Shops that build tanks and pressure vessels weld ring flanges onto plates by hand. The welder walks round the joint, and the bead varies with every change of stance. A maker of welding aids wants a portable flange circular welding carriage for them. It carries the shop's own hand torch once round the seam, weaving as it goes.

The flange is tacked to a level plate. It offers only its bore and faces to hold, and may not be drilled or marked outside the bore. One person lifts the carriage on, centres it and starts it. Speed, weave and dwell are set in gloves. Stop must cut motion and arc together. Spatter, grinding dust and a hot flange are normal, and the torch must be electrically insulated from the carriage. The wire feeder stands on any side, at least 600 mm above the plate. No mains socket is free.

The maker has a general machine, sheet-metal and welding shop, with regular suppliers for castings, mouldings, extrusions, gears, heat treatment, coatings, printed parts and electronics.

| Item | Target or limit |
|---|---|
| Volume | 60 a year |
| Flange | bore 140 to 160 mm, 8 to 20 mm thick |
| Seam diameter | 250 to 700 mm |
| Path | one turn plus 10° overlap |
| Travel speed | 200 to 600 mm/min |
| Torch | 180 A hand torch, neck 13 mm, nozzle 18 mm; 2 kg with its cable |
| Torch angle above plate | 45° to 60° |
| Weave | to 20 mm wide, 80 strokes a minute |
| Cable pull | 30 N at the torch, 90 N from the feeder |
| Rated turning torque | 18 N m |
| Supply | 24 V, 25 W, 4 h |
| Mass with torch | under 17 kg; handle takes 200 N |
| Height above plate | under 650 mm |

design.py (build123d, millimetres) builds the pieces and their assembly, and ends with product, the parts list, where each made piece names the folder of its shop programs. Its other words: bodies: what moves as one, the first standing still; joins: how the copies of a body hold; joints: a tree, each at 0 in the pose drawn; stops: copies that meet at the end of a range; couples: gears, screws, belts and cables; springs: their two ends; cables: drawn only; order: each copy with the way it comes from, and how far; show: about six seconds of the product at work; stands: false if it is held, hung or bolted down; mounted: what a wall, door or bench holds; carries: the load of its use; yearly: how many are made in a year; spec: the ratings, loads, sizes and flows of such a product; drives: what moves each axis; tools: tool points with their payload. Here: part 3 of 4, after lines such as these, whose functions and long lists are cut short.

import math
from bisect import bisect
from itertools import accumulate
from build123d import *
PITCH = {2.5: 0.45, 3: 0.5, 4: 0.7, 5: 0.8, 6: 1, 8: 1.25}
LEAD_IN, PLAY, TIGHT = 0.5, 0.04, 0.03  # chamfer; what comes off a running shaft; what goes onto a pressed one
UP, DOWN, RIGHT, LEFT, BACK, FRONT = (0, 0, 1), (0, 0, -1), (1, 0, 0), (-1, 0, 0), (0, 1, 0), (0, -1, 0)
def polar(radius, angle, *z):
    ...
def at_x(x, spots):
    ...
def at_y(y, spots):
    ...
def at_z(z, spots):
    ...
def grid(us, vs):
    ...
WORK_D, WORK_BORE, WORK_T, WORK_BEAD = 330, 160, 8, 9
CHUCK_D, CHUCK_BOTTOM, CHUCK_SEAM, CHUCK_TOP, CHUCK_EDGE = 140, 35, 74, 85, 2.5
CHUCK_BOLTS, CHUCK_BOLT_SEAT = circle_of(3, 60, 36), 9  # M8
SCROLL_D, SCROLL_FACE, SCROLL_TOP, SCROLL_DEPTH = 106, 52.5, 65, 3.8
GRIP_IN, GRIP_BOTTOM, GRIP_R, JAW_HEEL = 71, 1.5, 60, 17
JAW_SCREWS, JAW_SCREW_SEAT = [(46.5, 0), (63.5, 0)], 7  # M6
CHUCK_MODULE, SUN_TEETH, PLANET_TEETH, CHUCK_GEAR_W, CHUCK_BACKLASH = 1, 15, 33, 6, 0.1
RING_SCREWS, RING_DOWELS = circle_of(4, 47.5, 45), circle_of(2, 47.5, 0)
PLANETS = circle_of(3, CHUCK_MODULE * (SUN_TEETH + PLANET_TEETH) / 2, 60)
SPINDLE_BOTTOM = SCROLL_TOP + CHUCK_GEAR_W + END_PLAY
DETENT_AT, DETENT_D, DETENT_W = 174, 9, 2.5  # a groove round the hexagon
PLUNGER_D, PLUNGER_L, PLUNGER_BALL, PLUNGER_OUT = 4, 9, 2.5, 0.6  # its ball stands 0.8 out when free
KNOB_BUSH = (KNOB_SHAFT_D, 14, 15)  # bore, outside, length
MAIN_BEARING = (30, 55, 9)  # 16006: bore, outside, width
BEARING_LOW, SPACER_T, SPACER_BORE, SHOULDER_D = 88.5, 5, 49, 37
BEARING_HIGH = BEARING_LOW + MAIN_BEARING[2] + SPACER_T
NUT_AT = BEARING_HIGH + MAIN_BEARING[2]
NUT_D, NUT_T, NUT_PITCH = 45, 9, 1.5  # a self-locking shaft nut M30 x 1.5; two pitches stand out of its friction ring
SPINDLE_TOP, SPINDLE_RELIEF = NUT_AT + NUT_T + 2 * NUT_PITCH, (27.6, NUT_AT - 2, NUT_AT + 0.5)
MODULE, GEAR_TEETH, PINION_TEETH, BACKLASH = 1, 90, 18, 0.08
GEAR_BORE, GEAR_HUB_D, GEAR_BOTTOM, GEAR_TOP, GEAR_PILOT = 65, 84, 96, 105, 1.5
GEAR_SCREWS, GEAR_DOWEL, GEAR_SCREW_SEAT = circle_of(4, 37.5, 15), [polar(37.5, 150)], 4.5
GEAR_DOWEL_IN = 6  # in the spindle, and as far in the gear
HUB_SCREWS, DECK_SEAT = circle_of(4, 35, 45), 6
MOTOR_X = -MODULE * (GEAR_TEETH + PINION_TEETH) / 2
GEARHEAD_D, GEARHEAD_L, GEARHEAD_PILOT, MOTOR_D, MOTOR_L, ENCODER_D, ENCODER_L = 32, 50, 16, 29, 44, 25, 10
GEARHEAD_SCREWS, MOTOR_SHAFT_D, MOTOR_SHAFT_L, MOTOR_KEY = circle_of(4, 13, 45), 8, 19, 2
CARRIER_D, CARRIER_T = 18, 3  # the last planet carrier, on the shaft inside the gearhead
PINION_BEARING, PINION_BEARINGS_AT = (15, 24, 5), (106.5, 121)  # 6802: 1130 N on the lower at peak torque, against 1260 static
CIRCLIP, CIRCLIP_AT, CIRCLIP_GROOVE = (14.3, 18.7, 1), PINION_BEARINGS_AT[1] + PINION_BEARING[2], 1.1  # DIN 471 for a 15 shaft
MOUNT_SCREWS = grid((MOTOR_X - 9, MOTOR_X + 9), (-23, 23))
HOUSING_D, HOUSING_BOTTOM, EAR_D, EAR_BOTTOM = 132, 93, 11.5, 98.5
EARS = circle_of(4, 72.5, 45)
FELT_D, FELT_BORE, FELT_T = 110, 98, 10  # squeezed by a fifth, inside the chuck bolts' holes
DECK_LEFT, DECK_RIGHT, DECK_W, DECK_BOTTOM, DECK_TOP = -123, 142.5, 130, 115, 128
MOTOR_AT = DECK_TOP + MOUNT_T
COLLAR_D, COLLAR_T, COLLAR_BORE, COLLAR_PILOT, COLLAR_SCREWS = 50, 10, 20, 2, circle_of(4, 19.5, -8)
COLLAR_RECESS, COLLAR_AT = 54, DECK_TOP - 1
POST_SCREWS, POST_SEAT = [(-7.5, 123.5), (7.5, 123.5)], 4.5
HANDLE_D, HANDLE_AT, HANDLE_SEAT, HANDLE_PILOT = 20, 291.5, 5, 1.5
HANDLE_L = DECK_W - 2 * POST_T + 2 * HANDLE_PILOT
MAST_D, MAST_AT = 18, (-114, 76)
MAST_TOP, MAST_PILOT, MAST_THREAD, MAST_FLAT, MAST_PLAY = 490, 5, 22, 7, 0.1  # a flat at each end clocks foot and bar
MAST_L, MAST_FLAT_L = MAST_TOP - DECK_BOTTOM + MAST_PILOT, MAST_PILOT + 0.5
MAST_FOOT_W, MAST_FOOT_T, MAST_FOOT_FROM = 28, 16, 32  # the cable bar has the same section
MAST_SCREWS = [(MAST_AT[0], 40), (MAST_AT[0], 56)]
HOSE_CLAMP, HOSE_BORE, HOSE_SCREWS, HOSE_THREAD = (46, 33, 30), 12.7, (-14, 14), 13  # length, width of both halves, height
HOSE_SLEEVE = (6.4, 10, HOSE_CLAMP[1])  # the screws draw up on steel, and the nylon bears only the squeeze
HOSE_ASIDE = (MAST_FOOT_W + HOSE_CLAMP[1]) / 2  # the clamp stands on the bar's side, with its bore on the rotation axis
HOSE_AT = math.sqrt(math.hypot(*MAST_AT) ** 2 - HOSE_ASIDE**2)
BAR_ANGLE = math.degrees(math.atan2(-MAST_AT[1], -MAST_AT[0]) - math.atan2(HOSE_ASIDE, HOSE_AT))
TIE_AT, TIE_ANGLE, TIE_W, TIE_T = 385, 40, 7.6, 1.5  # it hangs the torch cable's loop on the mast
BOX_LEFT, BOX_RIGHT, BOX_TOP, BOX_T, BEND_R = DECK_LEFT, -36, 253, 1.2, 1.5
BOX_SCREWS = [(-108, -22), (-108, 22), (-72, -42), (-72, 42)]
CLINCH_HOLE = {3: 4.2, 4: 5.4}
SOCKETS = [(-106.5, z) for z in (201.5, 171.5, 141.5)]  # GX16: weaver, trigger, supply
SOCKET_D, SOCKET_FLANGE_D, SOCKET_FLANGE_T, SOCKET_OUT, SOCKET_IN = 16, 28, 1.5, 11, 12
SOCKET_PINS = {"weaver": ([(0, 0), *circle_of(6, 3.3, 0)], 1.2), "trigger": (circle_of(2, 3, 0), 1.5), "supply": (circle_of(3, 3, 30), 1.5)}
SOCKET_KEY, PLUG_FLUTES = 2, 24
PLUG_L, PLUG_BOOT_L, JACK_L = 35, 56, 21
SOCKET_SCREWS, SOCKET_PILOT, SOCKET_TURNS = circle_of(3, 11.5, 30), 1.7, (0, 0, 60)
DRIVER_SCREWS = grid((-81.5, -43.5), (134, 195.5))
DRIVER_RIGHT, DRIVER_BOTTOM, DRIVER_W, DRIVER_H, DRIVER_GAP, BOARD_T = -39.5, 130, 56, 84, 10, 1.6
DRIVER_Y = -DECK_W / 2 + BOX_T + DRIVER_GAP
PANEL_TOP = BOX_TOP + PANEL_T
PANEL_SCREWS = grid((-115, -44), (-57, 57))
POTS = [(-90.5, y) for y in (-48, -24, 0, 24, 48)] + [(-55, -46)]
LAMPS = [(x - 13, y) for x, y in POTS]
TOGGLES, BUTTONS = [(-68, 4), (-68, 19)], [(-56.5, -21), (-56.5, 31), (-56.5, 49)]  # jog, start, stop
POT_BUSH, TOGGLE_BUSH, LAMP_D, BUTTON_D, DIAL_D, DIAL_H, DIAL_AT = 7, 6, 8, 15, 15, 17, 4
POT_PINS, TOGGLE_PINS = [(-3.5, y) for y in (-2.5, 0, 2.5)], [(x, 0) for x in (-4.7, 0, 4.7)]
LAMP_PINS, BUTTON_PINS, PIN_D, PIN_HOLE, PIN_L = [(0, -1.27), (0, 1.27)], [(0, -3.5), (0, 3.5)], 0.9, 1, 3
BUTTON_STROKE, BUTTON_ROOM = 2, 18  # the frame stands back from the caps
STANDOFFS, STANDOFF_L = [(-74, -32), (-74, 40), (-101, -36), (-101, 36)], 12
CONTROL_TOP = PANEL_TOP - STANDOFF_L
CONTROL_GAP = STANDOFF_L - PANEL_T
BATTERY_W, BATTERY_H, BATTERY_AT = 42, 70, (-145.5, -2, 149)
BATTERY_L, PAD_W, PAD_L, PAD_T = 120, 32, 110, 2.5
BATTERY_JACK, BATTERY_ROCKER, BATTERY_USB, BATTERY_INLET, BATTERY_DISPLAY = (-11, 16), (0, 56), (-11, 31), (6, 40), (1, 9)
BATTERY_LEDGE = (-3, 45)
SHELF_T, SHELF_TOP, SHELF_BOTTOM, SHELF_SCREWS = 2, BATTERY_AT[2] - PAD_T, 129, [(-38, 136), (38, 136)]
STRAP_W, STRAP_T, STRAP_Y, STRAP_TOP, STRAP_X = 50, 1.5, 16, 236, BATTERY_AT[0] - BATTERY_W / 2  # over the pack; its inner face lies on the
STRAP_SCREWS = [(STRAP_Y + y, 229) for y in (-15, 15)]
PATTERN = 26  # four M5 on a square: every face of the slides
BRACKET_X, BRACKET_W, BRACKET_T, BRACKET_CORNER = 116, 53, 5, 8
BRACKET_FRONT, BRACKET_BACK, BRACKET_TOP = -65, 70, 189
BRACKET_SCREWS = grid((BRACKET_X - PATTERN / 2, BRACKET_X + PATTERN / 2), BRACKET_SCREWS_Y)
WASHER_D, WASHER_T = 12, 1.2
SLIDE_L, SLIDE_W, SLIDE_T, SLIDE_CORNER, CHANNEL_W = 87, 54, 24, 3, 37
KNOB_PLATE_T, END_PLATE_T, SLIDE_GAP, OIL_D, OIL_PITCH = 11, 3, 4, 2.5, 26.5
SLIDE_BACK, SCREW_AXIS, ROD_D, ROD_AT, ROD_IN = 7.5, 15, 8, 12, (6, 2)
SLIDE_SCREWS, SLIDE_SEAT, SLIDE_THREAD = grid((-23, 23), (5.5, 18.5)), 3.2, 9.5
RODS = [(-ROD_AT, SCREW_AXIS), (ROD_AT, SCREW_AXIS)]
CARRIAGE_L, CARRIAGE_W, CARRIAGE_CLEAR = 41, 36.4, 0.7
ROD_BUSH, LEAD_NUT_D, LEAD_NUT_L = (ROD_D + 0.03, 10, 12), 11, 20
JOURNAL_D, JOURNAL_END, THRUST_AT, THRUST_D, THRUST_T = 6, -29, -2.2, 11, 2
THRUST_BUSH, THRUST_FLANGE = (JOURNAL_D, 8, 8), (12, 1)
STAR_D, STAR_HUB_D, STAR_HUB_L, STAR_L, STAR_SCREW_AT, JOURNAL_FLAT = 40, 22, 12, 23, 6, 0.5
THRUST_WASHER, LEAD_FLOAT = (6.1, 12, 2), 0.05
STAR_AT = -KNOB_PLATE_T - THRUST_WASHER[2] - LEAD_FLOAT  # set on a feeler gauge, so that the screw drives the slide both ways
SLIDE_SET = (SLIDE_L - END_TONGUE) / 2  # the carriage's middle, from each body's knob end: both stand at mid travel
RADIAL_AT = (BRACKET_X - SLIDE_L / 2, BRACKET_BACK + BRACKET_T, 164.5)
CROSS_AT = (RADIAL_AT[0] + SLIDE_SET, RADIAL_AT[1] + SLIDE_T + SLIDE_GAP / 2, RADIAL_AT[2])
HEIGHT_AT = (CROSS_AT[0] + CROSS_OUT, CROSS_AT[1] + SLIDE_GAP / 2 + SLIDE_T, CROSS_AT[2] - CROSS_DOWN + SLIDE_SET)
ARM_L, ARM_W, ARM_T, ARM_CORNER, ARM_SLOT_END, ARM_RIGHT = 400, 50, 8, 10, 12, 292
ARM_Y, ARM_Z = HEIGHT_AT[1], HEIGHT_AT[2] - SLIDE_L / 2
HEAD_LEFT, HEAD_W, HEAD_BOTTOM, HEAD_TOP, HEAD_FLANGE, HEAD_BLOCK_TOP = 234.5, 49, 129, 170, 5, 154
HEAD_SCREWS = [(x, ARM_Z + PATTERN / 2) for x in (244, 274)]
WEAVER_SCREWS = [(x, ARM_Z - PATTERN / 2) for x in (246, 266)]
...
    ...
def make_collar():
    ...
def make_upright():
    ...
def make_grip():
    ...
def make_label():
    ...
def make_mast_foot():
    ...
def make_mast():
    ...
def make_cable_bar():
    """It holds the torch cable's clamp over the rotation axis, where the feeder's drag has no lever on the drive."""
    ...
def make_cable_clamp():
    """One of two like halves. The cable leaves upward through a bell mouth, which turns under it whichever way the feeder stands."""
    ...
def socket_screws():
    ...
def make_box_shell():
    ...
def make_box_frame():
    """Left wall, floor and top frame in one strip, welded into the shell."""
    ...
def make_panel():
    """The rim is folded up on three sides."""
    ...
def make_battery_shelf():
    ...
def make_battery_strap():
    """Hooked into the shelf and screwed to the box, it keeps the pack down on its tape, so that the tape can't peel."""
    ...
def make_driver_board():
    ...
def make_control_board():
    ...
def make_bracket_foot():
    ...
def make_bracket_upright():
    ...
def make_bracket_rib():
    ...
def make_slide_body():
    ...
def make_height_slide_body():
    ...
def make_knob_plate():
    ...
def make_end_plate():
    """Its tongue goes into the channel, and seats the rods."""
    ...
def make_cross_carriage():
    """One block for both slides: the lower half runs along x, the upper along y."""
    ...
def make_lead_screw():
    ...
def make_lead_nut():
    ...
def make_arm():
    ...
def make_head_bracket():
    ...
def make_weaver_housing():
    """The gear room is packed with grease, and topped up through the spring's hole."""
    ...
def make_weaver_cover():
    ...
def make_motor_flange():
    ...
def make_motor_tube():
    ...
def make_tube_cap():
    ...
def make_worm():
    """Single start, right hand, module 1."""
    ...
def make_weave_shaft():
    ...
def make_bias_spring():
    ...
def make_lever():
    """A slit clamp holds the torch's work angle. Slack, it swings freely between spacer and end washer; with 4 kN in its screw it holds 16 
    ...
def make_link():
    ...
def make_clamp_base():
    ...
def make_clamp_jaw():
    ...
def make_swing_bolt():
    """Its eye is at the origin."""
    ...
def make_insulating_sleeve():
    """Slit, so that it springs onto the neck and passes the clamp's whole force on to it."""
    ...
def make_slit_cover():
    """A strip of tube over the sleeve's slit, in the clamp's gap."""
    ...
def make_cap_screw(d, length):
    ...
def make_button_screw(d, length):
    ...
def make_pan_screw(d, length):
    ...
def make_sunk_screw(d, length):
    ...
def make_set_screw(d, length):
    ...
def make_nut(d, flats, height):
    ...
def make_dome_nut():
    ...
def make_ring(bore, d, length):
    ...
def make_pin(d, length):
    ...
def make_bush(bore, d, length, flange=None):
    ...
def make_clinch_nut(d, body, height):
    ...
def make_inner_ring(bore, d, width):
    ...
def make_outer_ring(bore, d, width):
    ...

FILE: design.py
def make_locknut():
    with BuildPart() as part:
        revolve(turned((MAIN_BEARING[0] / 2, 0), (19, 0), (NUT_D / 2, 2), (NUT_D / 2, NUT_T), (MAIN_BEARING[0] / 2, NUT_T)), Axis.Z)
        with PolarLocations(NUT_D / 2, 4):
            Box(4, 5, NUT_T, align=ABOVE, mode=Mode.SUBTRACT)
    return part.part


def make_circlip():
    bore, d, thickness = CIRCLIP
    with BuildPart() as part:
        revolve(ring(bore, d, 0, thickness), Axis.Z)
        block((0, d), both(1.5), (0, thickness), Mode.SUBTRACT)
    return part.part


def make_e_clip():
    bore, d, thickness = WORM_CLIP
    with BuildPart() as part:
        revolve(ring(bore, d, 0, thickness), Axis.Z)
        block((0, d), both(bore - 1), (0, thickness), Mode.SUBTRACT)
    return part.part


def wheel_gap(s):
    """A tooth gap's section, s beside the wheel's middle plane, as a hob of the worm's shape generates it."""
    pitch, slope, rise = MODULE * WHEEL_TEETH / 2, math.tan(math.radians(20)), WORM_LEAD / math.tau
    tip, root = (math.sqrt((WORM_D / 2 + k * MODULE) ** 2 - s * s) - WORM_D / 2 for k in (1, 1.25))

    def flank(side, depth):
        u = WORM_D / 2 + depth
        r = math.hypot(u, s)
        along = WORM_LEAD / 2 + rise * math.atan2(s, u) + side * ((WORM_LEAD / 2 + WHEEL_BACKLASH) / 2 - (r - WORM_D / 2) * slope)
        across = depth / (rise * s / r**2 + side * slope * u / r)
        return math.hypot(pitch - depth, across), math.degrees(math.atan2(across, pitch - depth) + (along - across) / pitch)

    flanks = [[flank(side, tip - share * (tip + 1.3 * MODULE)) for share in (0, 0.25, 0.5, 0.75, 1)] for side in (-1, 1)]
    left, right = ([Vector(polar(*p, s)) for p in [(pitch - root, points[0][1]), *points]] for points in flanks)
    return Wire([Edge.make_line(left[0], left[1]), Edge.make_spline(left[1:]), Edge.make_line(left[-1], right[-1]),
                 Edge.make_spline(right[:0:-1]), Edge.make_line(right[1], right[0]), Edge.make_line(right[0], left[0])])


def make_worm_wheel():
    """Throated, so that the worm bears along a line: about 520 MPa at the drive's full torque, against 660 for this aluminium bronze."""
    gap = Solid.make_loft([wheel_gap(k * (WHEEL_W / 4 + 0.1)) for k in range(-2, 3)])
    with BuildPart() as part:
        with BuildSketch(Plane.XZ):
            Rectangle(WHEEL_D / 2, WHEEL_W, align=(Align.MIN, Align.CENTER))
            with Locations((WORM_X, 0)):
                Circle(WORM_D / 2 - MODULE, mode=Mode.SUBTRACT)
        revolve(axis=Axis.Z)
        with PolarLocations(0, WHEEL_TEETH):
            add(gap, mode=Mode.SUBTRACT)
        boss([(0, 0, WHEEL_W / 2)], UP, WHEEL_HUB_D, WHEEL_L - WHEEL_W)
        ream([(0, 0, -WHEEL_W / 2)], DOWN, SHAFT_BEARING[0], WHEEL_L)
        block((0, SHAFT_KEY_TOP + 0.2), both(KEY_W), (-WHEEL_W / 2, WHEEL_L), Mode.SUBTRACT)
    return part.part


def make_cable_tie():
    apart = (MAST_D + TORCH_CABLE_D) / 2
    slant = math.degrees(math.acos((MAST_D - TORCH_CABLE_D) / 2 / apart))
    with BuildPart() as part:
        with BuildSketch():
            for wall, mode in ((TIE_T, Mode.ADD), (0, Mode.SUBTRACT)):
                large, small = MAST_D / 2 + wall, TORCH_CABLE_D / 2 + wall
                (x, y), (u, v) = polar(large, slant), polar(small, slant)
                with BuildLine():
                    ThreePointArc((x, y), (-large, 0), (x, -y))
                    Line((x, -y), (apart + u, -v))
                    ThreePointArc((apart + u, -v), (apart + small, 0), (apart + u, v))
                    Line((apart + u, v), (x, y))
                make_face(mode=mode)
        extrude(amount=TIE_W / 2, both=True)
    return part.part


def make_plunger():
    """The tip of its ball is at the origin."""
    with BuildPart() as part:
        revolve(turned((0, PLUNGER_OUT), (PLUNGER_D / 2, PLUNGER_OUT, 0.4), (PLUNGER_D / 2, PLUNGER_OUT + PLUNGER_L), (0, PLUNGER_OUT + PLUNGER_L)), Axis.Z)
        Sphere(PLUNGER_BALL / 2, align=ABOVE)
        extrude(hexagon(PLUNGER_OUT + PLUNGER_L, PLUNGER_D / 2), -2, mode=Mode.SUBTRACT)
    return part.part


def make_key():
    with BuildPart() as part:
        with BuildSketch():
            SlotOverall(KEY_L, KEY_W)
        extrude(amount=KEY_W)
    return part.part


def make_work_flange():
    with BuildPart() as part:
        revolve(outline(Plane.XZ, (WORK_BORE / 2, 0), (WORK_D / 2 + WORK_BEAD, 0), (WORK_D / 2 + WORK_BEAD / 2, WORK_T * 0.6, WORK_BEAD), (WORK_D / 2, WORK_T - 1.5), (WORK_D / 2, WORK_T), (WORK_BORE / 2, WORK_T)), Axis.Z)
    return part.part


def make_gearmotor():
    motor, encoder = GEARHEAD_L + MOTOR_L, GEARHEAD_L + MOTOR_L + ENCODER_L
    with BuildPart() as part:
        revolve(turned((MOTOR_SHAFT_D / 2 + 0.05, -2), (GEARHEAD_PILOT / 2, -2), (GEARHEAD_PILOT / 2, 0), (GEARHEAD_D / 2, 0, LEAD_IN), (GEARHEAD_D / 2, GEARHEAD_L, LEAD_IN),
                       (MOTOR_D / 2, GEARHEAD_L), (MOTOR_D / 2, motor, 1), (ENCODER_D / 2, motor), (ENCODER_D / 2, encoder, 1), (0, encoder), (0, 10), (MOTOR_SHAFT_D / 2 + 0.05, 10)), Axis.Z)
        drill([(0, 0, 10)], UP, CARRIER_D + 0.2, CARRIER_T + 0.1)
        drill(at_z(0, GEARHEAD_SCREWS), DOWN, 3, 6)
    return part.part


def make_gearmotor_shaft():
    with BuildPart() as part:
        revolve(turned((0, -MOTOR_SHAFT_L), (MOTOR_SHAFT_D / 2, -MOTOR_SHAFT_L, LEAD_IN), (MOTOR_SHAFT_D / 2, 10), (0, 10)), Axis.Z)
        boss([(0, 0, 10)], DOWN, CARRIER_D, CARRIER_T)
        block((0, MOTOR_SHAFT_D / 2 + 0.4 * MOTOR_KEY), both(MOTOR_KEY), (1 - MOTOR_SHAFT_L, 13 - MOTOR_SHAFT_L))
    return part.part


def make_stepper():
    with BuildPart() as part:
        revolve(turned((STEPPER_SHAFT_D / 2 + 0.05, -2), (STEPPER_PILOT / 2, -2), (STEPPER_PILOT / 2, 0), (STEPPER_D / 2, 0, LEAD_IN), (STEPPER_D / 2, STEPPER_L, 1), (0, STEPPER_L),
                       (0, 8), (STEPPER_SHAFT_D / 2 + 0.05, 8)), Axis.Z)
        drill(at_z(0, STEPPER_SCREWS), DOWN, 3, 5.5)
    return part.part


def make_stepper_shaft():
    with BuildPart() as part:
        revolve(turned((0, -STEPPER_SHAFT_L), (STEPPER_SHAFT_D / 2, -STEPPER_SHAFT_L, 0.3), (STEPPER_SHAFT_D / 2, 8), (0, 8)), Axis.Z)
        block((STEPPER_SHAFT_D / 2 - STEPPER_FLAT, STEPPER_SHAFT_D), both(STEPPER_SHAFT_D), (-STEPPER_SHAFT_L, -3), Mode.SUBTRACT)
    return part.part


def make_gland():
    with BuildPart() as part:
        revolve(outline(Plane.XZ, (0, -8), (6, -8), (6, 5.5), (8.4, 5.5), (8.4, 22, 2.4), (0, 22)), Axis.Z)
        extrude(hexagon(0, 15), 3.5)
        drill([(0, 0, 22)], UP, WEAVER_CABLE_D, 30)
    return part.part


def make_star_knob():
    with BuildPart() as part:
        with BuildSketch(Plane.XY.offset(STAR_HUB_L)) as star:
            Circle(STAR_D / 2)
            with PolarLocations(0.57 * STAR_D, 4, 45):
                Circle(STAR_D / 4, mode=Mode.SUBTRACT)
            fillet([v for v in star.vertices() if min(abs(v.X), abs(v.Y)) > 1], 3)
        extrude(amount=STAR_L - STAR_HUB_L)
        fillet(part.edges().group_by(Axis.Z)[-1], 1.5)
        Cylinder(STAR_HUB_D / 2, STAR_HUB_L, align=ABOVE)
        drill([(0, 0, 0)], DOWN, JOURNAL_D, STAR_AT - JOURNAL_END + 1)
        drill([(STAR_HUB_D / 2, 0, STAR_SCREW_AT)], RIGHT, 4, STAR_HUB_D / 2)
    return part.part

def make_socket(pins, pin_d):
    """GX16 with a round flange; its pins and its key stand in the mouth."""
    with BuildPart() as part:
        revolve(turned((0, -SOCKET_IN), (5, -SOCKET_IN), (5, 4 - SOCKET_IN), (SOCKET_D / 2, 4 - SOCKET_IN), (SOCKET_D / 2, 0), (SOCKET_FLANGE_D / 2, 0), (SOCKET_FLANGE_D / 2, SOCKET_FLANGE_T, 0.3),
                       (SOCKET_D / 2, SOCKET_FLANGE_T), (SOCKET_D / 2, SOCKET_OUT, 0.4), (6.5, SOCKET_OUT), (6.5, 2), (0, 2)), Axis.Z)
        boss(at_z(2, pins), UP, pin_d, 6)
        block(both(SOCKET_KEY), (5.5, 7), (2, SOCKET_OUT))
        block(both(SOCKET_KEY / 2), (7.3, SOCKET_D), (SOCKET_FLANGE_T + 1, SOCKET_OUT), Mode.SUBTRACT)
        drill(at_z(0, SOCKET_SCREWS), DOWN, 2.5, SOCKET_FLANGE_T)
    return part.part


def make_plug(pins, pin_d):
    with BuildPart() as part:
        revolve(turned((SOCKET_D / 2, 4), (9.2, 4), (9.2, 14, 1), (7.2, 14), (7.2, 28, 1), (5.5, 28), (5.5, PLUG_L, 0.5), (3.5, PLUG_L), (3.5, 16), (0, 16), (0, 3), (6.4, 3), (6.4, SOCKET_OUT), (SOCKET_D / 2, SOCKET_OUT)), Axis.Z)
        drill(at_z(3, pins), DOWN, pin_d, 6)
        block(both(SOCKET_KEY + 0.2), (5.3, 7), (3, SOCKET_OUT), Mode.SUBTRACT)
        with BuildSketch(Plane.XY.offset(8)):
            with PolarLocations(9.2, PLUG_FLUTES):
                Rectangle(0.7, 0.7, rotation=45)
        extrude(amount=6, mode=Mode.SUBTRACT)
        for side in (-1, 1):
            block((side * 4.5, side * 8), both(4), (PLUG_L - 6, PLUG_L - 1))
            boss([(side * 6.4, 2, PLUG_L - 3.5)], BACK, 3, 1.2)  # the cable clamp's screws
    return part.part


def make_plug_boot():
    ribs = [p for k, z in enumerate(range(PLUG_BOOT_L - 12, PLUG_BOOT_L, 3)) for p in ((4.5, z), (4.5, z + 1), (7 - k / 2, z + 1), (7 - k / 2, z + 3))]
    with BuildPart() as part:
        revolve(turned((7.2, 19), (10.5, 19, 1), (10.5, 31), (9.7, 38), (7.5, PLUG_BOOT_L - 12), *ribs, (2, PLUG_BOOT_L), (2, PLUG_L), (8.6, PLUG_L), (8.6, 28), (7.2, 27)), Axis.Z)
        for z in range(23, 32, 2):
            revolve(ring(20, 22, z, z + 0.8), Axis.Z, mode=Mode.SUBTRACT)
    return part.part


def legs(pins):
    boss(at_z(0, pins), DOWN, PIN_D, PIN_L)


def make_potentiometer():
    with BuildPart() as part:
        Box(10, 11, CONTROL_GAP, align=ABOVE)
        boss([(0, 0, CONTROL_GAP)], UP, POT_BUSH, 5)
        boss([(0, 0, CONTROL_GAP)], UP, 6, 18)
        legs(POT_PINS)
    return part.part


def make_dial():
    with BuildPart() as part:
        revolve(turned((0, 12.5), (3, 12.5), (3, 0), (DIAL_D / 2, 0), (DIAL_D / 2, DIAL_H - 1), (0, DIAL_H - 1)), Axis.Z)
        with PolarLocations(DIAL_D / 2 + 0.4, 16):
            with Locations((0, 0, 2)):
                Cylinder(0.9, DIAL_H - 5, align=ABOVE, mode=Mode.SUBTRACT)
    return part.part


def make_dial_cap():
    with BuildPart() as part:
        revolve(turned((0, 0), (DIAL_D / 2, 0), (DIAL_D / 2, 1, 0.6), (0, 1)), Axis.Z)
    return part.part


def make_toggle():
    with BuildPart() as part:
        Box(13, 8, CONTROL_GAP, align=ABOVE)
        boss([(0, 0, CONTROL_GAP)], UP, TOGGLE_BUSH, 8)
        with Locations(Pos(0, 0, CONTROL_GAP + 7) * Rot(0, -4, 0)):
            Cone(1.3, 1.9, 15, align=ABOVE)
        fillet(part.faces().sort_by(Axis.Z)[-1].edges(), 1)
        legs(TOGGLE_PINS)
    return part.part


def make_lamp():
    with BuildPart() as part:
        revolve(outline(Plane.XZ, (0, 0), (LAMP_D / 2, 0), (LAMP_D / 2, CONTROL_GAP + 11, 3.5), (0, CONTROL_GAP + 11)), Axis.Z)
        legs(LAMP_PINS)
    return part.part


def make_button():
    with BuildPart() as part:
        Box(12, 12, 8, align=ABOVE)
        boss([(0, 0, 8)], UP, 6, 12)
        legs(BUTTON_PINS)
    return part.part


def make_button_cap():
    with BuildPart() as part:
        revolve(turned((3.05, 8 + BUTTON_STROKE), (BUTTON_D / 2, 8 + BUTTON_STROKE), (BUTTON_D / 2, 32.5, 0.5), (BUTTON_D / 2 - 1.2, 32.5), (BUTTON_D / 2 - 1.2, 31.5), (0, 31.5), (0, 20 + BUTTON_STROKE), (3.05, 20 + BUTTON_STROKE)), Axis.Z)
    return part.part


def make_battery():
    face = -BATTERY_L / 2
    window = lambda spot, w, h, depth, mode=Mode.SUBTRACT: block([spot[0] + v for v in both(w)], (face, face + depth), [spot[1] + v for v in both(h)], mode)
    with BuildPart() as part:
        Box(BATTERY_W, BATTERY_L, BATTERY_H, align=ABOVE)
        fillet(part.edges().filter_by(Axis.Y), 2)
        window(BATTERY_ROCKER, 21, 15, -1.5, Mode.ADD)
        x, z = BATTERY_ROCKER
        extrude(outline(Plane.XY.offset(z), (x - 8, face), (x + 8, face), (x + 8, face - 2), (x, face - 2.5), (x - 8, face - 5)), 5, both=True)
        window(BATTERY_LEDGE, 24, 1.5, -2.5, Mode.ADD)
        window(BATTERY_USB, 5.5, 13, 9)
        window(BATTERY_DISPLAY, 14, 8, 1)
        drill(at_y(face, [BATTERY_JACK, BATTERY_INLET]), FRONT, 5.5, 10)
    return part.part


def make_battery_pad():
    with BuildPart() as part:
        Box(PAD_W, PAD_L, PAD_T, align=BELOW)
    return part.part


def make_battery_display():
    with BuildPart() as part:
        Box(14, 1, 8, align=(Align.CENTER, Align.MIN, Align.CENTER))
    return part.part


def make_battery_plug():
    with BuildPart() as part:
        revolve(turned((0, -9), (2.75, -9), (2.75, 0), (5, 0), (4.6, 12), (3.6, 14), (3, JACK_L), (2, JACK_L), (2, 9), (0, 9)), Axis.Z)
        for z in range(15, JACK_L, 2):
            revolve(ring(5, 8, z, z + 0.8), Axis.Z, mode=Mode.SUBTRACT)
    return part.part


def make_thumb_nut():
    top = THUMB_BOSS + THUMB_T
    with BuildPart() as part:
        revolve(turned((3, 0), (THUMB_BOSS_D / 2, 0), (THUMB_BOSS_D / 2, THUMB_BOSS), (THUMB_D / 2, THUMB_BOSS, 1), (THUMB_D / 2, top, 1), (3, top)), Axis.Z)
        with BuildSketch(Plane.XY.offset(THUMB_BOSS)):
            with PolarLocations(THUMB_D / 2, 48):
                Rectangle(0.8, 0.8, rotation=45)
        extrude(amount=THUMB_T, mode=Mode.SUBTRACT)
    return part.part


def make_torch_neck():
    with BuildPart() as part:
        with BuildLine(Plane.XZ) as line:
            Line((0, NECK_FROM), (0, NECK_BEND_AT))
            JernArc((0, NECK_BEND_AT), (0, 1), NECK_R, -NECK_BEND)
            PolarLine(NECK_TOP, NECK_END + 8, 90 - NECK_BEND)
        with BuildSketch(Plane.XY.offset(NECK_FROM)):
            Circle(NECK_D / 2)
        sweep(path=line.line)
        boss([(0, 0, NECK_FROM)], DOWN, 10, 10)
    return part.part


def make_tip_holder():
    with BuildPart() as part:
        revolve(turned((5, NECK_FROM), (HOLDER_D / 2, NECK_FROM), (HOLDER_D / 2, NOZZLE_FROM), (7, NOZZLE_FROM), (7, NOZZLE_FROM - 18), (4, NOZZLE_FROM - 20), (4, NOZZLE_TIP + 28), (3, NOZZLE_TIP + 28),
                       (3, NOZZLE_TIP + 5), (1.8, NOZZLE_TIP + 1), (0.5, NOZZLE_TIP + 1), (0.5, NECK_FROM - 11), (5, NECK_FROM - 11)), Axis.Z)
        drill([polar(HOLDER_D / 2, 110, NECK_FROM - 14)], polar(1, 110, 0), 4.5, 3)
    return part.part


def make_nozzle():
    bead = NOZZLE_FROM - 22
    with BuildPart() as part:
        revolve(turned((7, NOZZLE_FROM), (NOZZLE_D / 2, NOZZLE_FROM, 0.5), (NOZZLE_D / 2, bead + 1), (NOZZLE_D / 2 - 0.6, bead), (NOZZLE_D / 2, bead - 1), (NOZZLE_D / 2, NOZZLE_TIP + 14),
                       (NOZZLE_D / 2 - 1.2, NOZZLE_TIP, 0.5), (6.3, NOZZLE_TIP), (7, NOZZLE_TIP + 14)), Axis.Z)
    return part.part


def make_torch_handle():
    flank, front, back = GRIP_ROWS[5][4], GRIP_ROWS[0][0], GRIP_ROWS[-1][0]
    (x0, x1), (y0, y1) = GRIP_RIB_FIELD
    with BuildPart() as part:
        add(sculpted(GRIP_ROWS))
        with BuildSketch():
            Rectangle(2 * back + 10, 4 * GRIP_ROWS[4][2])
            Polygon(*[(r[0], r[1] + 1) for r in GRIP_ROWS], *[(r[0], r[2] - 1.5) for r in GRIP_ROWS[::-1]], align=None, mode=Mode.SUBTRACT)
        extrude(amount=GRIP_SEAM / 2, both=True, mode=Mode.SUBTRACT)
        drill([(front - 1, 0, 0)], LEFT, NECK_D, NECK_END + 9 - front)
        drill([(back + 1, 0, 0)], RIGHT, BOOT_D - 6, 9)
        with BuildSketch() as ribs:
            with Locations(*[Pos(GRIP_RIB_FROM + k * GRIP_RIB_PITCH, (y0 + y1) / 2) * Rot(0, 0, GRIP_RIB_ANGLE) for k in range(GRIP_RIBS)]):
                Rectangle(x1 - x0, 1.1)
            with Locations(((x0 + x1) / 2, (y0 + y1) / 2)):
                Rectangle(x1 - x0, y1 - y0, mode=Mode.INTERSECT)
        for side, out in ((1, UP), (-1, DOWN)):
            extrude(Pos(0, 0, side * (flank - 1.4)) * ribs.sketch, 3, dir=out, mode=Mode.SUBTRACT)
            drill(at_z(side * (flank + 3), GRIP_SCREWS), out, 5, flank + 3 - GRIP_SCREW_SEAT)
            block((front - 1, front + 7), both(NECK_D), (side * (flank - 2.5), side * (flank + 3)), Mode.SUBTRACT)
        drill(at_z(GRIP_SCREW_SEAT, GRIP_SCREWS), UP, 2.2, 8)
    return part.part


def make_torch_boot():
    with BuildPart() as part:
        revolve(turned((TORCH_CABLE_D / 2, -7), (BOOT_D / 2 - 3.8, -7), (BOOT_D / 2 - 3.2, 1.2), (BOOT_D / 2, 1.2), (BOOT_END_D / 2, BOOT_L - 3), (BOOT_END_D / 2 + 0.8, BOOT_L - 2),
                       (BOOT_END_D / 2 + 0.8, BOOT_L), (TORCH_CABLE_D / 2, BOOT_L)), Axis.Z)
    return part.part


# ================================================================ assembly
WALL_Y, WEAVER_BACK, ARM_BACK = -DECK_W / 2, BLOCK_BACK + COVER_T, ARM_Y + ARM_T
DRIVER = Plane((DRIVER_RIGHT, DRIVER_Y, DRIVER_BOTTOM), x_dir=LEFT, z_dir=BACK).location
SOCKET_PLACES = [Plane((x, WALL_Y, z), x_dir=RIGHT, z_dir=FRONT).location * Rot(0, 0, turn) for (x, z), turn in zip(SOCKETS, SOCKET_TURNS)]
BATTERY = Pos(*BATTERY_AT)
BATTERY_PLUG = facing(at_y(-BATTERY_L / 2, [BATTERY_JACK]), FRONT, BATTERY)[0]
MAST = Pos(*MAST_AT, MAST_TOP - MAST_L / 2) * Rot(0, 0, BAR_ANGLE)
BAR = MAST * Pos(0, 0, MAST_L / 2 - MAST_PILOT)
HOSE = BAR * Pos(HOSE_AT, HOSE_ASIDE, MAST_FOOT_T / 2)
TIE = Pos(*MAST_AT, TIE_AT) * Rot(0, 0, TIE_ANGLE)
CROSS = Plane(CROSS_AT, x_dir=RIGHT, z_dir=BACK).location
ARM_SCREWS = grid([HEIGHT_AT[0] + v for v in both(PATTERN)], [ARM_Z + v for v in both(PATTERN)])
TUBE_OUT = [polar(1, a, 0) for a in TUBE_SCREWS]

if __name__ == "__main__":
    jaw_screw, top_jaw, pinion, pin = make_cap_screw(6, 20), make_top_jaw(), make_chuck_pinion(), make_pinion_pin()
    m3x10, m3x12, m3x16, m4x10, m4x16, m6x45, m8x30 = (make_cap_screw(*size) for size in ((3, 10), (3, 12), (3, 16), (4, 10), (4, 16), (6, 45), (8, 30)))
    m4x20, m4x25, m5x12, m5x16, m5x25, m5x50, m6x16, m6x30, m8x40 = (make_cap_screw(*size) for size in ((4, 20), (4, 25), (5, 12), (5, 16), (5, 25), (5, 50), (6, 16), (6, 30), (8, 40)))
    pan3x5, pan3x6, tapping = make_pan_screw(3, 5), make_pan_screw(3, 6), make_pan_screw(2.2, 6.5)
    button3x5, button4x6 = make_button_screw(3, 5), make_button_screw(4, 6)
    sunk3x8, sunk3x10, sunk3x12, sunk4x10, sunk5x20 = (make_sunk_screw(*size) for size in ((3, 8), (3, 10), (3, 12), (4, 10), (5, 20)))
    washer, dowel, dome_nut, m5_nut, star_screw = make_ring(5.3, WASHER_D, WASHER_T), make_pin(4, 10), make_dome_nut(), make_nut(5, 8, 4.7), make_set_screw(4, 6)
    main_inner, main_outer, small_inner, small_outer = make_inner_ring(*MAIN_BEARING), make_outer_ring(*MAIN_BEARING), make_inner_ring(*SHAFT_BEARING), make_outer_ring(*SHAFT_BEARING)
    knob_bush, rod_bush, thrust_bush = (make_bush(*size) for size in (KNOB_BUSH, ROD_BUSH, (*THRUST_BUSH, THRUST_FLANGE)))
    clinch3, clinch4, standoff, spacer = make_clinch_nut(3, 6.3, 1.5), make_clinch_nut(4, 7.9, 2), make_ring(3, CLINCH_HOLE[3], STANDOFF_L), make_nut(3, 5, DRIVER_GAP)
    pinion_inner, pinion_outer, bearing_spacer = make_inner_ring(*PINION_BEARING), make_outer_ring(*PINION_BEARING), make_bearing_spacer()
    upright, cable_clamp, magnet = make_upright(), make_cable_clamp(), make_pin(*MAGNET)
    pot, pot_nut, dial, dial_cap, toggle, toggle_nut = make_potentiometer(), make_nut(POT_BUSH, 10, 2), make_dial(), make_dial_cap(), make_toggle(), make_nut(TOGGLE_BUSH, 8, 1.6)
    lamp, button, button_cap, clamp_pin = make_lamp(), make_button(), make_button_cap(), make_pin(CLAMP_PIN_D, CLAMP_W)
    knob_plate, end_plate, lead_screw, lead_nut, star_knob = make_knob_plate(), make_end_plate(), make_lead_screw(), make_lead_nut(), make_star_knob()
    rod, thrust_washer = make_pin(ROD_D, SLIDE_L + sum(ROD_IN)), make_ring(*THRUST_WASHER)
    hose_sleeve, thick_washer = make_ring(*HOSE_SLEEVE), make_ring(*SWIVEL_WASHER)
    on_hose = lambda y: facing([(x, y, 0) for x in HOSE_SCREWS], BACK, HOSE)
    on_control = lambda spots, part, lift=0: [Pos(x, y, CONTROL_TOP + lift) * part for x, y in spots]
    small_bearings = [SHAFT * Pos(0, 0, FRONT_BEARING_AT), SHAFT * Pos(0, 0, REAR_BEARING_AT)]
    tube_screws = [p for z in (WORM_SCREW_AT, CAP_SCREW_AT) for a, out in zip(TUBE_SCREWS, TUBE_OUT) for p in facing([polar(TUBE_D / 2, a, z)], out, WORM)]
    upper_face = [(BRACKET_X + x, RADIAL_AT[2] + z) for x, z in grid(both(PATTERN), both(PATTERN))]
    assembly = Compound(children=[
        CHUCK * make_chuck_body(),  # Chuck body-1
        CHUCK * make_spindle(),  # Spindle-1
        *[p * m8x40 for p in facing(at_z(CHUCK_BOTTOM + CHUCK_BOLT_SEAT, CHUCK_BOLTS), DOWN, CHUCK)],  # Chuck bolt
        *[CHUCK * Pos(x, y, SPINDLE_BOTTOM) * pin for x, y in PLANETS],  # Pinion pin
        *[CHUCK * Pos(x, y, SCROLL_TOP) * pinion for x, y in PLANETS],  # Chuck pinion
        CHUCK * make_scroll(),  # Scroll-1
        CHUCK * Pos(0, 0, SCROLL_TOP) * make_ring_gear(),  # Ring gear-1
        *[p * sunk4x10 for p in facing(at_z(SCROLL_TOP + CHUCK_GEAR_W, RING_SCREWS), UP, CHUCK)],  # Ring screw
        *[p * dowel for p in facing(at_z(SCROLL_TOP - 4.2, RING_DOWELS), UP, CHUCK)],  # Ring dowel
        JAWS[0] * make_master_jaw_1(),  # Master jaw 1-1
        JAWS[1] * make_master_jaw_2(),  # Master jaw 2-1
        JAWS[2] * make_master_jaw_3(),  # Master jaw 3-1
        *[jaw * top_jaw for jaw in JAWS],  # Top jaw
        *[p * jaw_screw for jaw in JAWS for p in facing(at_z(JAW_HEEL + JAW_SCREW_SEAT, JAW_SCREWS), DOWN, jaw)],  # Jaw screw
        *[p * knob_bush for p in facing([(0, 0, SPINDLE_BOTTOM)], UP) + facing([(0, 0, SPINDLE_TOP)], DOWN)],  # Knob bush
        KNOB * make_knob_shaft(),  # Knob shaft-1
        KNOB * make_knob(),  # Knob-1
        facing([(0, DETENT_D / 2, DETENT_AT)], BACK, KNOB)[0] * make_plunger(),  # Knob plunger-1
        CHUCK * make_fixed_gear(),  # Fixed gear-1
        *[p * m4x25 for p in facing(at_z(GEAR_TOP - GEAR_SCREW_SEAT, GEAR_SCREWS), UP, CHUCK)],  # Gear screw
        CHUCK * Pos(*GEAR_DOWEL[0], CHUCK_TOP - GEAR_DOWEL_IN) * make_pin(4, 2 * GEAR_DOWEL_IN),  # Gear dowel-1
        *[Pos(0, 0, z) * main_inner for z in (BEARING_LOW, BEARING_HIGH)],  # Main bearing inner
        *[Pos(0, 0, z) * main_outer for z in (BEARING_LOW, BEARING_HIGH)],  # Main bearing outer
        *[Pos(0, 0, z) * bearing_spacer for z in (BEARING_HIGH - SPACER_T, NUT_AT)],  # Bearing spacer
        Pos(0, 0, BEARING_HIGH - SPACER_T) * make_inner_spacer(),  # Inner spacer-1
        Pos(0, 0, NUT_AT) * make_locknut(),  # Locknut-1
        make_bearing_hub(),  # Bearing hub-1
        make_platform(),  # Platform-1
        *[p * m6x16 for p in facing(at_z(DECK_TOP - DECK_SEAT, HUB_SCREWS), UP)],  # Hub screw
        make_drive_housing(),  # Drive housing-1
        *[p * m6x30 for p in facing(at_z(DECK_TOP - DECK_SEAT, EARS), UP)],  # Housing screw
        *[p * dome_nut for p in facing(at_z(EAR_BOTTOM, EARS), DOWN)],  # Dome nut
        Pos(0, 0, HOUSING_BOTTOM - FELT_T) * make_felt_ring(),  # Felt ring-1
        Pos(MOTOR_X, 0, 0) * make_pinion_housing(),  # Pinion housing-1
        *[Pos(MOTOR_X, 0, z) * pinion_inner for z in PINION_BEARINGS_AT],  # Pinion bearing inner
        *[Pos(MOTOR_X, 0, z) * pinion_outer for z in PINION_BEARINGS_AT],  # Pinion bearing outer
        PINION * make_drive_pinion(),  # Drive pinion-1
        PINION * Pos(0, 0, CIRCLIP_AT) * make_circlip(),  # Circlip-1
        Pos(MOTOR_X, 0, DECK_TOP) * make_motor_mount(),  # Motor mount-1
        *[p * m4x10 for p in facing(at_z(MOTOR_AT, MOUNT_SCREWS), UP)],  # Mount screw
        Pos(MOTOR_X, 0, MOTOR_AT) * make_gearmotor(),  # Gearmotor-1
        PINION * Pos(0, 0, MOTOR_AT) * make_gearmotor_shaft(),  # Gearmotor shaft-1
        *[p * sunk3x8 for p in facing(at_z(DECK_TOP, GEARHEAD_SCREWS), DOWN, Pos(MOTOR_X, 0, 0))],  # Gearmotor screw
        Pos(0, 0, COLLAR_AT) * make_collar(),  # Collar-1
        *[p * m3x12 for p in facing(at_z(COLLAR_AT + COLLAR_T - 3, COLLAR_SCREWS), UP)],  # Collar screw
        *[Rot(0, 0, a) * Pos(0, WALL_Y, 0) * upright for a in (0, 180)],  # Upright
        *[p * m4x16 for a in (0, 180) for p in facing(at_y(WALL_Y + POST_SEAT, POST_SCREWS), FRONT, Rot(0, 0, a))],  # Upright screw
        facing([(0, -HANDLE_L / 2, HANDLE_AT)], BACK)[0] * make_grip(),  # Grip-1
        *[p * m5x16 for a in (0, 180) for p in facing([(0, WALL_Y + HANDLE_SEAT, HANDLE_AT)], FRONT, Rot(0, 0, a))],  # Grip screw
        Pos(0, 0, DECK_TOP) * make_label(),  # Label-1
        Pos(*MAST_AT, DECK_BOTTOM) * make_mast_foot(),  # Mast foot-1
        *[p * m5x25 for p in facing(at_z(DECK_BOTTOM - MAST_FOOT_T, MAST_SCREWS), DOWN)],  # Mast foot screw
        MAST * make_mast(),  # Mast-1
        *[p * m8x30 for p in facing([(*MAST_AT, DECK_BOTTOM - MAST_FOOT_T)], DOWN) + facing([(0, 0, MAST_FOOT_T)], UP, BAR)],  # Mast screw
        BAR * make_cable_bar(),  # Cable bar-1
        *[HOSE * Rot(0, 0, a) * cable_clamp for a in (180, 0)],  # Cable clamp
        *[p * hose_sleeve for p in on_hose(-HOSE_CLAMP[1] / 2)],  # Cable clamp sleeve
        *[p * thick_washer for p in on_hose(HOSE_CLAMP[1] / 2)],  # Cable clamp washer
        *[p * m6x45 for p in on_hose(HOSE_CLAMP[1] / 2 + SWIVEL_WASHER[2])],  # Cable clamp screw
        TIE * make_cable_tie(),  # Cable tie-1
        make_box_shell(),  # Box shell-1
        make_box_frame(),  # Box frame-1
        *[p * clinch4 for p in facing(at_z(DECK_TOP + BOX_T, BOX_SCREWS), UP) + facing(at_x(BOX_LEFT + BOX_T, SHELF_SCREWS + STRAP_SCREWS), RIGHT)],  # Clinch nut M4
        *[p * clinch3 for p in facing(at_z(BOX_TOP - BOX_T, PANEL_SCREWS), DOWN)],  # Clinch nut M3
        *[p * m4x20 for p in facing(at_z(DECK_BOTTOM, BOX_SCREWS), DOWN)],  # Box screw
        SOCKET_PLACES[0] * make_socket(*SOCKET_PINS["weaver"]),  # Weaver socket-1
        SOCKET_PLACES[1] * make_socket(*SOCKET_PINS["trigger"]),  # Trigger socket-1
        SOCKET_PLACES[2] * make_socket(*SOCKET_PINS["supply"]),  # Supply socket-1
        *[p * tapping for p in facing(at_y(WALL_Y - SOCKET_FLANGE_T, socket_screws()), FRONT)],  # Socket screw
        SOCKET_PLACES[0] * make_plug(*SOCKET_PINS["weaver"]),  # Weaver plug-1
        SOCKET_PLACES[2] * make_plug(*SOCKET_PINS["supply"]),  # Supply plug-1
        SOCKET_PLACES[2] * make_plug_boot(),  # Supply plug boot-1
        DRIVER * make_driver_board(),  # Driver board-1
        *[p * spacer for p in facing(at_y(WALL_Y + BOX_T, DRIVER_SCREWS), BACK)],  # Board spacer
        *[p * pan3x5 for p in facing(at_y(WALL_Y, DRIVER_SCREWS), FRONT)],  # Wall screw
        *[p * pan3x6 for p in facing(at_y(DRIVER_Y + BOARD_T, DRIVER_SCREWS), BACK) + facing(at_z(CONTROL_TOP - BOARD_T, STANDOFFS), DOWN)],  # Board screw
        make_panel(),  # Panel-1
        *[p * standoff for p in facing(at_z(PANEL_TOP, STANDOFFS), DOWN)],  # Standoff
        *[p * pan3x6 for p in facing(at_z(PANEL_TOP, PANEL_SCREWS), UP)],  # Panel screw
        Pos(0, 0, CONTROL_TOP - BOARD_T) * make_control_board(),  # Control board-1
        *on_control(POTS, pot),  # Potentiometer
        *on_control(POTS, pot_nut, STANDOFF_L),  # Potentiometer nut
        *on_control(POTS, dial, STANDOFF_L + DIAL_AT),  # Dial
        *on_control(POTS, dial_cap, STANDOFF_L + DIAL_AT + DIAL_H - 1),  # Dial cap
        *on_control(TOGGLES, toggle),  # Toggle
        *on_control(TOGGLES, toggle_nut, STANDOFF_L),  # Toggle nut
        *on_control(LAMPS, lamp),  # Lamp
        *on_control(BUTTONS[:2], button),  # Button
        *on_control(BUTTONS[2:], button),  # Stop button
        *on_control(BUTTONS[:2], button_cap),  # Blue cap
        *on_control(BUTTONS[2:], button_cap),  # Pink cap
        make_battery_shelf(),  # Battery shelf-1
        *[p * button4x6 for p in facing(at_x(BOX_LEFT - SHELF_T, SHELF_SCREWS), LEFT)],  # Shelf screw
        BATTERY * make_battery(),  # Battery-1
        BATTERY * Pos(BATTERY_DISPLAY[0], -BATTERY_L / 2, BATTERY_DISPLAY[1]) * make_battery_display(),  # Battery display-1
        BATTERY * make_battery_pad(),  # Battery pad-1
        make_battery_strap(),  # Battery strap-1
        *[p * button4x6 for p in facing(at_x(BOX_LEFT - STRAP_T, STRAP_SCREWS), LEFT)],  # Strap screw
        BATTERY_PLUG * make_battery_plug(),  # Battery plug-1
        Pos(BRACKET_X, 0, DECK_TOP) * make_bracket_foot(),  # Bracket foot-1
        Plane((BRACKET_X, BRACKET_BACK + BRACKET_T, DECK_TOP), x_dir=RIGHT, z_dir=FRONT).location * make_bracket_upright(),  # Bracket upright-1
        Plane((BRACKET_X + BRACKET_T / 2, BRACKET_BACK, DECK_TOP + BRACKET_T), x_dir=FRONT, z_dir=LEFT).location * make_bracket_rib(),  # Bracket rib-1
        *[p * washer for p in facing(at_z(DECK_TOP + BRACKET_T, BRACKET_SCREWS), UP) + facing(at_y(BRACKET_BACK, upper_face), FRONT)],  # Bracket washer
        *[p * m5x16 for p in facing(at_z(DECK_TOP + BRACKET_T + WASHER_T, BRACKET_SCREWS), UP)],  # Foot screw
        *[p * m5x12 for p in facing(at_y(BRACKET_BACK - WASHER_T, upper_face), FRONT)],  # Slide screw
        SLIDES[0] * make_slide_body(),  # Slide body-1

        SLIDES[1] * make_height_slide_body(),  # Height slide body-1
        *[s * knob_plate for s in SLIDES],  # Knob plate
        *[s * Pos(SLIDE_L, 0, 0) * end_plate for s in SLIDES],  # End plate
        *[p * m3x16 for s in SLIDES for p in facing(at_x(SLIDE_SEAT - KNOB_PLATE_T, SLIDE_SCREWS), LEFT, s)],  # Knob plate screw
        *[p * sunk3x10 for s in SLIDES for p in facing(at_x(SLIDE_L + END_PLATE_T, SLIDE_SCREWS), RIGHT, s)],  # End plate screw
        *[p * rod for s in SLIDES for p in facing(at_x(-ROD_IN[0], RODS), RIGHT, s)],  # Guide rod
        CROSS * make_cross_carriage(),  # Cross carriage-1
        *[p * rod_bush for s in SLIDES for end, out in zip(both(CARRIAGE_L), (RIGHT, LEFT)) for p in facing(at_x(SLIDE_SET + end, RODS), out, s)],  # Rod bush
        *[s * Pos(0, 0, SLIDE_SET - CARRIAGE_L / 2) * lead_nut for s in SCREW_LINES],  # Lead nut
        *[s * lead_screw for s in SCREW_LINES],  # Lead screw
        *[s * Pos(0, 0, THRUST_AT) * Rot(180, 0, 0) * thrust_bush for s in SCREW_LINES],  # Thrust bush
        *[s * Pos(0, 0, STAR_AT + LEAD_FLOAT) * thrust_washer for s in SCREW_LINES],  # Thrust washer
        *[s * Pos(0, 0, STAR_AT) * Rot(180, 0, 0) * star_knob for s in SCREW_LINES],  # Star knob
        *[facing([(JOURNAL_D / 2 - JOURNAL_FLAT + 6, 0, STAR_AT - STAR_SCREW_AT)], RIGHT, s)[0] * star_screw for s in SCREW_LINES],  # Star screw
        Plane((ARM_RIGHT - ARM_L / 2, ARM_Y, ARM_Z), x_dir=RIGHT, z_dir=BACK).location * make_arm(),  # Arm-1
        *[p * washer for p in facing(at_y(ARM_BACK, ARM_SCREWS), BACK)],  # Arm washer
        *[p * m5x16 for p in facing(at_y(ARM_BACK + WASHER_T, ARM_SCREWS), BACK)],  # Arm screw
        make_head_bracket(),  # Head bracket-1
        *[p * sunk5x20 for p in facing(at_y(ARM_Y - HEAD_FLANGE, HEAD_SCREWS), FRONT)],  # Head screw
        *[p * washer for p in facing(at_y(ARM_BACK, HEAD_SCREWS + WEAVER_SCREWS), BACK)],  # Head washer
        *[p * m5_nut for p in facing(at_y(ARM_BACK + WASHER_T, HEAD_SCREWS), BACK)],  # Head nut
        *[p * m5x50 for p in facing(at_y(ARM_BACK + WASHER_T, WEAVER_SCREWS), BACK)],  # Weaver screw
        facing(at_y(WEAVER_BACK + 5, WEAVER_DOWEL), FRONT)[0] * dowel,  # Weaver dowel-1
        WEAVER * make_weaver_housing(),  # Weaver housing-1
        WEAVER * make_weaver_cover(),  # Weaver cover-1
        *[p * sunk3x12 for p in facing(at_y(WEAVER_BACK, COVER_SCREWS), BACK, WEAVER)],  # Cover screw
        *[p * small_inner for p in small_bearings],  # Weaver bearing inner
        *[p * small_outer for p in small_bearings],  # Weaver bearing outer
        small_bearings[1] * Pos(0, 0, SHAFT_BEARING[2]) * make_ring(*SHIM),  # Shim-1
        WORM * Pos(0, 0, WORM_HIGH) * make_inner_ring(*THRUST_BEARING),  # Thrust bearing inner-1
        WORM * Pos(0, 0, WORM_HIGH) * make_outer_ring(*THRUST_BEARING),  # Thrust bearing outer-1
        WORM * Pos(0, 0, WORM_CLIP_AT) * make_e_clip(),  # Worm clip-1
        WORM * Pos(0, 0, WORM_CLIP_AT) * make_ring(*WORM_SHIM),  # Worm shim-1
        WORM * Pos(0, 0, WORM_LOW) * make_inner_ring(*WORM_BEARING),  # Worm bearing inner-1
        WORM * Pos(0, 0, WORM_LOW) * make_outer_ring(*WORM_BEARING),  # Worm bearing outer-1
        WORM * make_worm(),  # Worm-1
        facing([(STEPPER_SHAFT_D / 2 - STEPPER_FLAT + 3, 0, WORM_SCREW_AT)], RIGHT, WORM)[0] * make_set_screw(3, 3),  # Worm screw-1
        WORM * make_motor_flange(),  # Motor flange-1
        *[p * m3x10 for p in facing(at_z(BLOCK_TOP + FLANGE_T, FLANGE_SCREWS), UP, WEAVER)],  # Flange screw
        WORM * Pos(0, 0, FLANGE_TOP) * make_stepper(),  # Stepper-1
        WORM * Pos(0, 0, FLANGE_TOP) * make_stepper_shaft(),  # Stepper shaft-1
        *[p * m3x12 for p in facing(at_z(BLOCK_TOP + FLANGE_SEAT, STEPPER_SCREWS), DOWN, WORM)],  # Stepper screw
        WORM * make_motor_tube(),  # Motor tube-1
        WORM * make_tube_cap(),  # Tube cap-1
        *[p * button3x5 for p in tube_screws],  # Tube screw
        WORM * Pos(0, 0, TUBE_TOP + CAP_T) * make_gland(),  # Gland-1
        WEAVER * Pos(*SENSOR_AT, SENSOR_TIP) * make_pin(SENSOR_D, SENSOR_L),  # Centre sensor-1
        WEAVER * Pos(*STOP_AT, BLOCK_BOTTOM) * make_pin(*STOP_PIN),  # Stop pin-1
        SHAFT * make_weave_shaft(),  # Weave shaft-1
        SHAFT * Plane((SHAFT_KEY_TOP - KEY_W, 0, KEY_AT), x_dir=UP, z_dir=RIGHT).location * make_key(),  # Key-1
        SHAFT * Pos(0, 0, WORM_Y) * make_worm_wheel(),  # Worm wheel-1
        SHAFT * Pos(0, 0, WHEEL_AT + WHEEL_L) * make_ring(*WHEEL_SPACER),  # Wheel spacer-1
        *[WEAVER * Pos(x, SENSOR_AT[1], CHEEK_TOP - MAGNET_SINK) * magnet for x in MAGNETS_X],  # Magnet
        WEAVER * Pos(*BIAS_AT, 0) * make_bias_spring(),  # Bias spring-1
        WEAVER * Pos(*BIAS_AT, BLOCK_TOP) * make_set_screw(8, BLOCK_TOP - BIAS_FITTED),  # Spring screw-1
        SHAFT * Pos(0, 0, LEVER_FRONT + LEVER_T) * make_ring(*LEVER_SPACER),  # Lever spacer-1
        LEVER * make_lever(),  # Lever-1
        facing([(LEVER_LEFT + LEVER_SEAT, LEVER_MID, LEVER_SCREW_AT)], LEFT, LEVER)[0] * m5x16,  # Lever screw-1
        facing([(0, 0, SHAFT_FRONT)], DOWN, SHAFT)[0] * washer,  # End washer-1
        facing([(0, 0, SHAFT_FRONT - WASHER_T)], DOWN, SHAFT)[0] * make_button_screw(5, 10),  # End screw-1
        LEVER * Pos(LEVER_RIGHT, 0, 0) * make_link(),  # Link-1
        *[p * m5x16 for p in facing(at_x(LEVER_RIGHT + LINK_T, LINK_SCREWS), RIGHT, LEVER)],  # Link screw
        CLAMP * make_clamp_base(),  # Clamp base-1
        facing([(LEVER_RIGHT - SWIVEL_PIN_IN, 0, SWIVEL_R)], RIGHT, CLAMP)[0] * make_pin(SWIVEL_PIN_D, SWIVEL_PIN_L),  # Swivel pin-1
        facing([(LEVER_RIGHT + LINK_T, 0, 0)], RIGHT, CLAMP)[0] * thick_washer,  # Swivel washer-1
        facing([(LEVER_RIGHT + LINK_T + SWIVEL_WASHER[2], 0, 0)], RIGHT, CLAMP)[0] * make_ring(6.4, 12, SPRUNG),  # Swivel spring washer-1
        facing([(LEVER_RIGHT + LINK_T + SWIVEL_WASHER[2] + SPRUNG, 0, 0)], RIGHT, CLAMP)[0] * make_button_screw(6, 16),  # Swivel screw-1
        CLAMP * make_clamp_jaw(),  # Clamp jaw-1
        *[CLAMP * Pos(x, y, -CLAMP_W / 2) * clamp_pin for x, y in (HINGE_AT, BOLT_AT)],  # Clamp pin
        CLAMP * Plane((*BOLT_AT, 0), x_dir=UP, z_dir=LEFT).location * make_swing_bolt(),  # Swing bolt-1
        facing([(-JAW_T, BOLT_AT[1], 0)], LEFT, CLAMP)[0] * make_thumb_nut(),  # Thumb nut-1
        CLAMP * make_insulating_sleeve(),  # Insulating sleeve-1
        CLAMP * make_slit_cover(),  # Slit cover-1
        TORCH * make_torch_neck(),  # Torch neck-1
        TORCH * make_tip_holder(),  # Tip holder-1
        TORCH * make_nozzle(),  # Nozzle-1
        GRIP * make_torch_handle(),  # Torch handle-1
        *[p * tapping for p in facing(at_z(GRIP_SCREW_SEAT, GRIP_SCREWS), UP, GRIP)],  # Handle screw
        BOOT * make_torch_boot(),  # Torch boot-1
        make_work_flange(),  # Work flange-1
    ])


# ================================================================ product
def copies(name, *numbers):
    """Copy names: copies("Pin", 3) is Pin-1 to Pin-3, and copies("Pin", 2, 3) is Pin-2 and Pin-3."""
    first, last = numbers if len(numbers) == 2 else (1, *numbers)
    return [f"{name}-{k}" for k in range(first, last + 1)]


def share(name, each, number):
    """The copies that belong to jaw or slide number."""
    return copies(name, each * (number - 1) + 1, each * number)


def made(material, finish, folder, **more):
    return {"folder": folder, "material": material, "finish": finish, **more}


def bought(name, finish, material, grams, *threads, **more):
    return {"bought": name, "finish": finish, "material": material, "grams": grams, **({"threads": list(threads)} if threads else {}), **more}


def standard(name, finish="stainless steel"):
    return {"bought": name, "finish": finish}


def thread(male, d, start, end, pitch=None):
    return {"male": male, "d": d, "pitch": pitch or PITCH[d], "from": list(start), "to": list(end)}


def put(names, direction=None, travel=30, **more):
    names = [names] if isinstance(names, str) else names
    return {"put": names, **({"from": list(direction), "travel": travel} if direction else {}), **more}


def group(name, steps, direction, travel, **more):
    return [{"group": name, "steps": steps}, put("@" + name, direction, travel, **more)]


def hinge(name, on, moves, at, axis, span=None, **more):
    return {"name": name, "type": "hinge", "on": on, "moves": moves, "at": list(at), "axis": list(axis), **({"range": list(span)} if span else {}), **more}


def slide(name, on, moves, at, axis, span, **more):
    return {**hinge(name, on, moves, at, axis, span, **more), "type": "slide"}


def cable(d, finish, *points):
    """Through (body, place) points; it leaves and arrives along the given directions."""
    return {"d": d, "finish": finish, "through": [[body, [round(v, 1) for v in at], *map(list, heading)] for body, at, *heading in points]}


ALU, C45, ALLOY, MILD, SHEET, BRONZE = "aluminium 6061-T6", "steel C45", "alloy steel 42CrMo4", "mild steel S235", "steel DC01", "phosphor bronze"
BLACK, RED, ANODISED, ORANGE = "#16171a paint", "#d0182a paint", "#16171a anodised", "#c8641e anodised"
GEARMOTOR = "geared DC motor 32 mm, 24 V 20 W brushed, 3000 rpm, planetary 492:1, 4 N m (6 peak), two-channel encoder, keyed 8 mm shaft in two ball bearings"
STEPPER = "geared stepper motor 25 mm, two phases 0.8 A, two-stage planetary 15:1, 0.65 N m"
BUTTON = "push button switch for boards, 12 x 12, with 15 mm cap and return spring, normally {}, 1 A"
TORCH_NAME = "MIG hand torch MB15, 180 A"
PACK = "lithium-ion battery pack 24 V 5.4 Ah with protection board, thermistor, rocker switch and display"
PLUG_THREAD, SOCKET_THREAD = (thread(male, SOCKET_D, (0, 0, 4), (0, 0, SOCKET_OUT), 1) for male in (False, True))

PIECES = {
    "Chuck body": made(C45, "nickel", "chuck_body"),
    "Spindle": made(C45, "nickel", "spindle"),
    "Scroll": made(ALLOY, "steel", "scroll"),
    "Ring gear": made(C45, "steel", "ring_gear"),
    "Chuck pinion": made(ALLOY, "steel", "chuck_pinion"),
    "Pinion pin": made(ALLOY, "steel", "pinion_pin"),
    **{f"Master jaw {k}": made(ALLOY, "nickel", f"master_jaw_{k}") for k in (1, 2, 3)},
    "Top jaw": made(ALLOY, "nickel", "top_jaw"),
    "Knob shaft": made(ALLOY, "steel", "knob_shaft"),
    "Knob": made(ALU, ANODISED, "knob"),
    "Fixed gear": made(C45, "steel", "fixed_gear"),
    "Bearing hub": made(ALU, "aluminium", "bearing_hub"),
    "Bearing spacer": made(C45, "steel", "bearing_spacer"),
    "Inner spacer": made(C45, "steel", "inner_spacer"),
    "Drive pinion": made(ALLOY, "steel", "drive_pinion"),
    "Pinion housing": made(ALU, "aluminium", "pinion_housing"),
    "Motor mount": made(MILD, "zinc steel", "motor_mount"),
    "Drive housing": made(ALU, "aluminium", "drive_housing"),
    "Felt ring": made("felt", "grey felt", "felt_ring"),
    "Platform": made(ALU, "aluminium", "platform"),
    "Collar": made(ALU, "aluminium", "collar"),
    "Upright": made(ALU, "aluminium", "upright"),
    "Grip": made(ALU, "aluminium", "grip"),
    "Label": made("PET", "#dff3f6 plastic", "label"),
    "Mast foot": made(ALU, "aluminium", "mast_foot"),
    "Mast": made(ALU, "aluminium", "mast", threads=[thread(False, 8, (0, 0, z), (0, 0, z + MAST_THREAD)) for z in (-MAST_L / 2, MAST_L / 2 - MAST_THREAD)]),
    "Cable bar": made(ALU, "aluminium", "cable_bar"),
    "Cable clamp": made("PA12", "black plastic", "cable_clamp"),
    "Box shell": made(SHEET, RED, "box_shell"),
    "Box frame": made(SHEET, RED, "box_frame"),
    "Panel": made(SHEET, BLACK, "panel"),
    "Battery shelf": made(SHEET, BLACK, "battery_shelf"),
    "Battery strap": made(SHEET, BLACK, "battery_strap"),
    "Driver board": made("FR4", "green plastic", "driver_board"),
    "Control board": made("FR4", "green plastic", "control_board"),
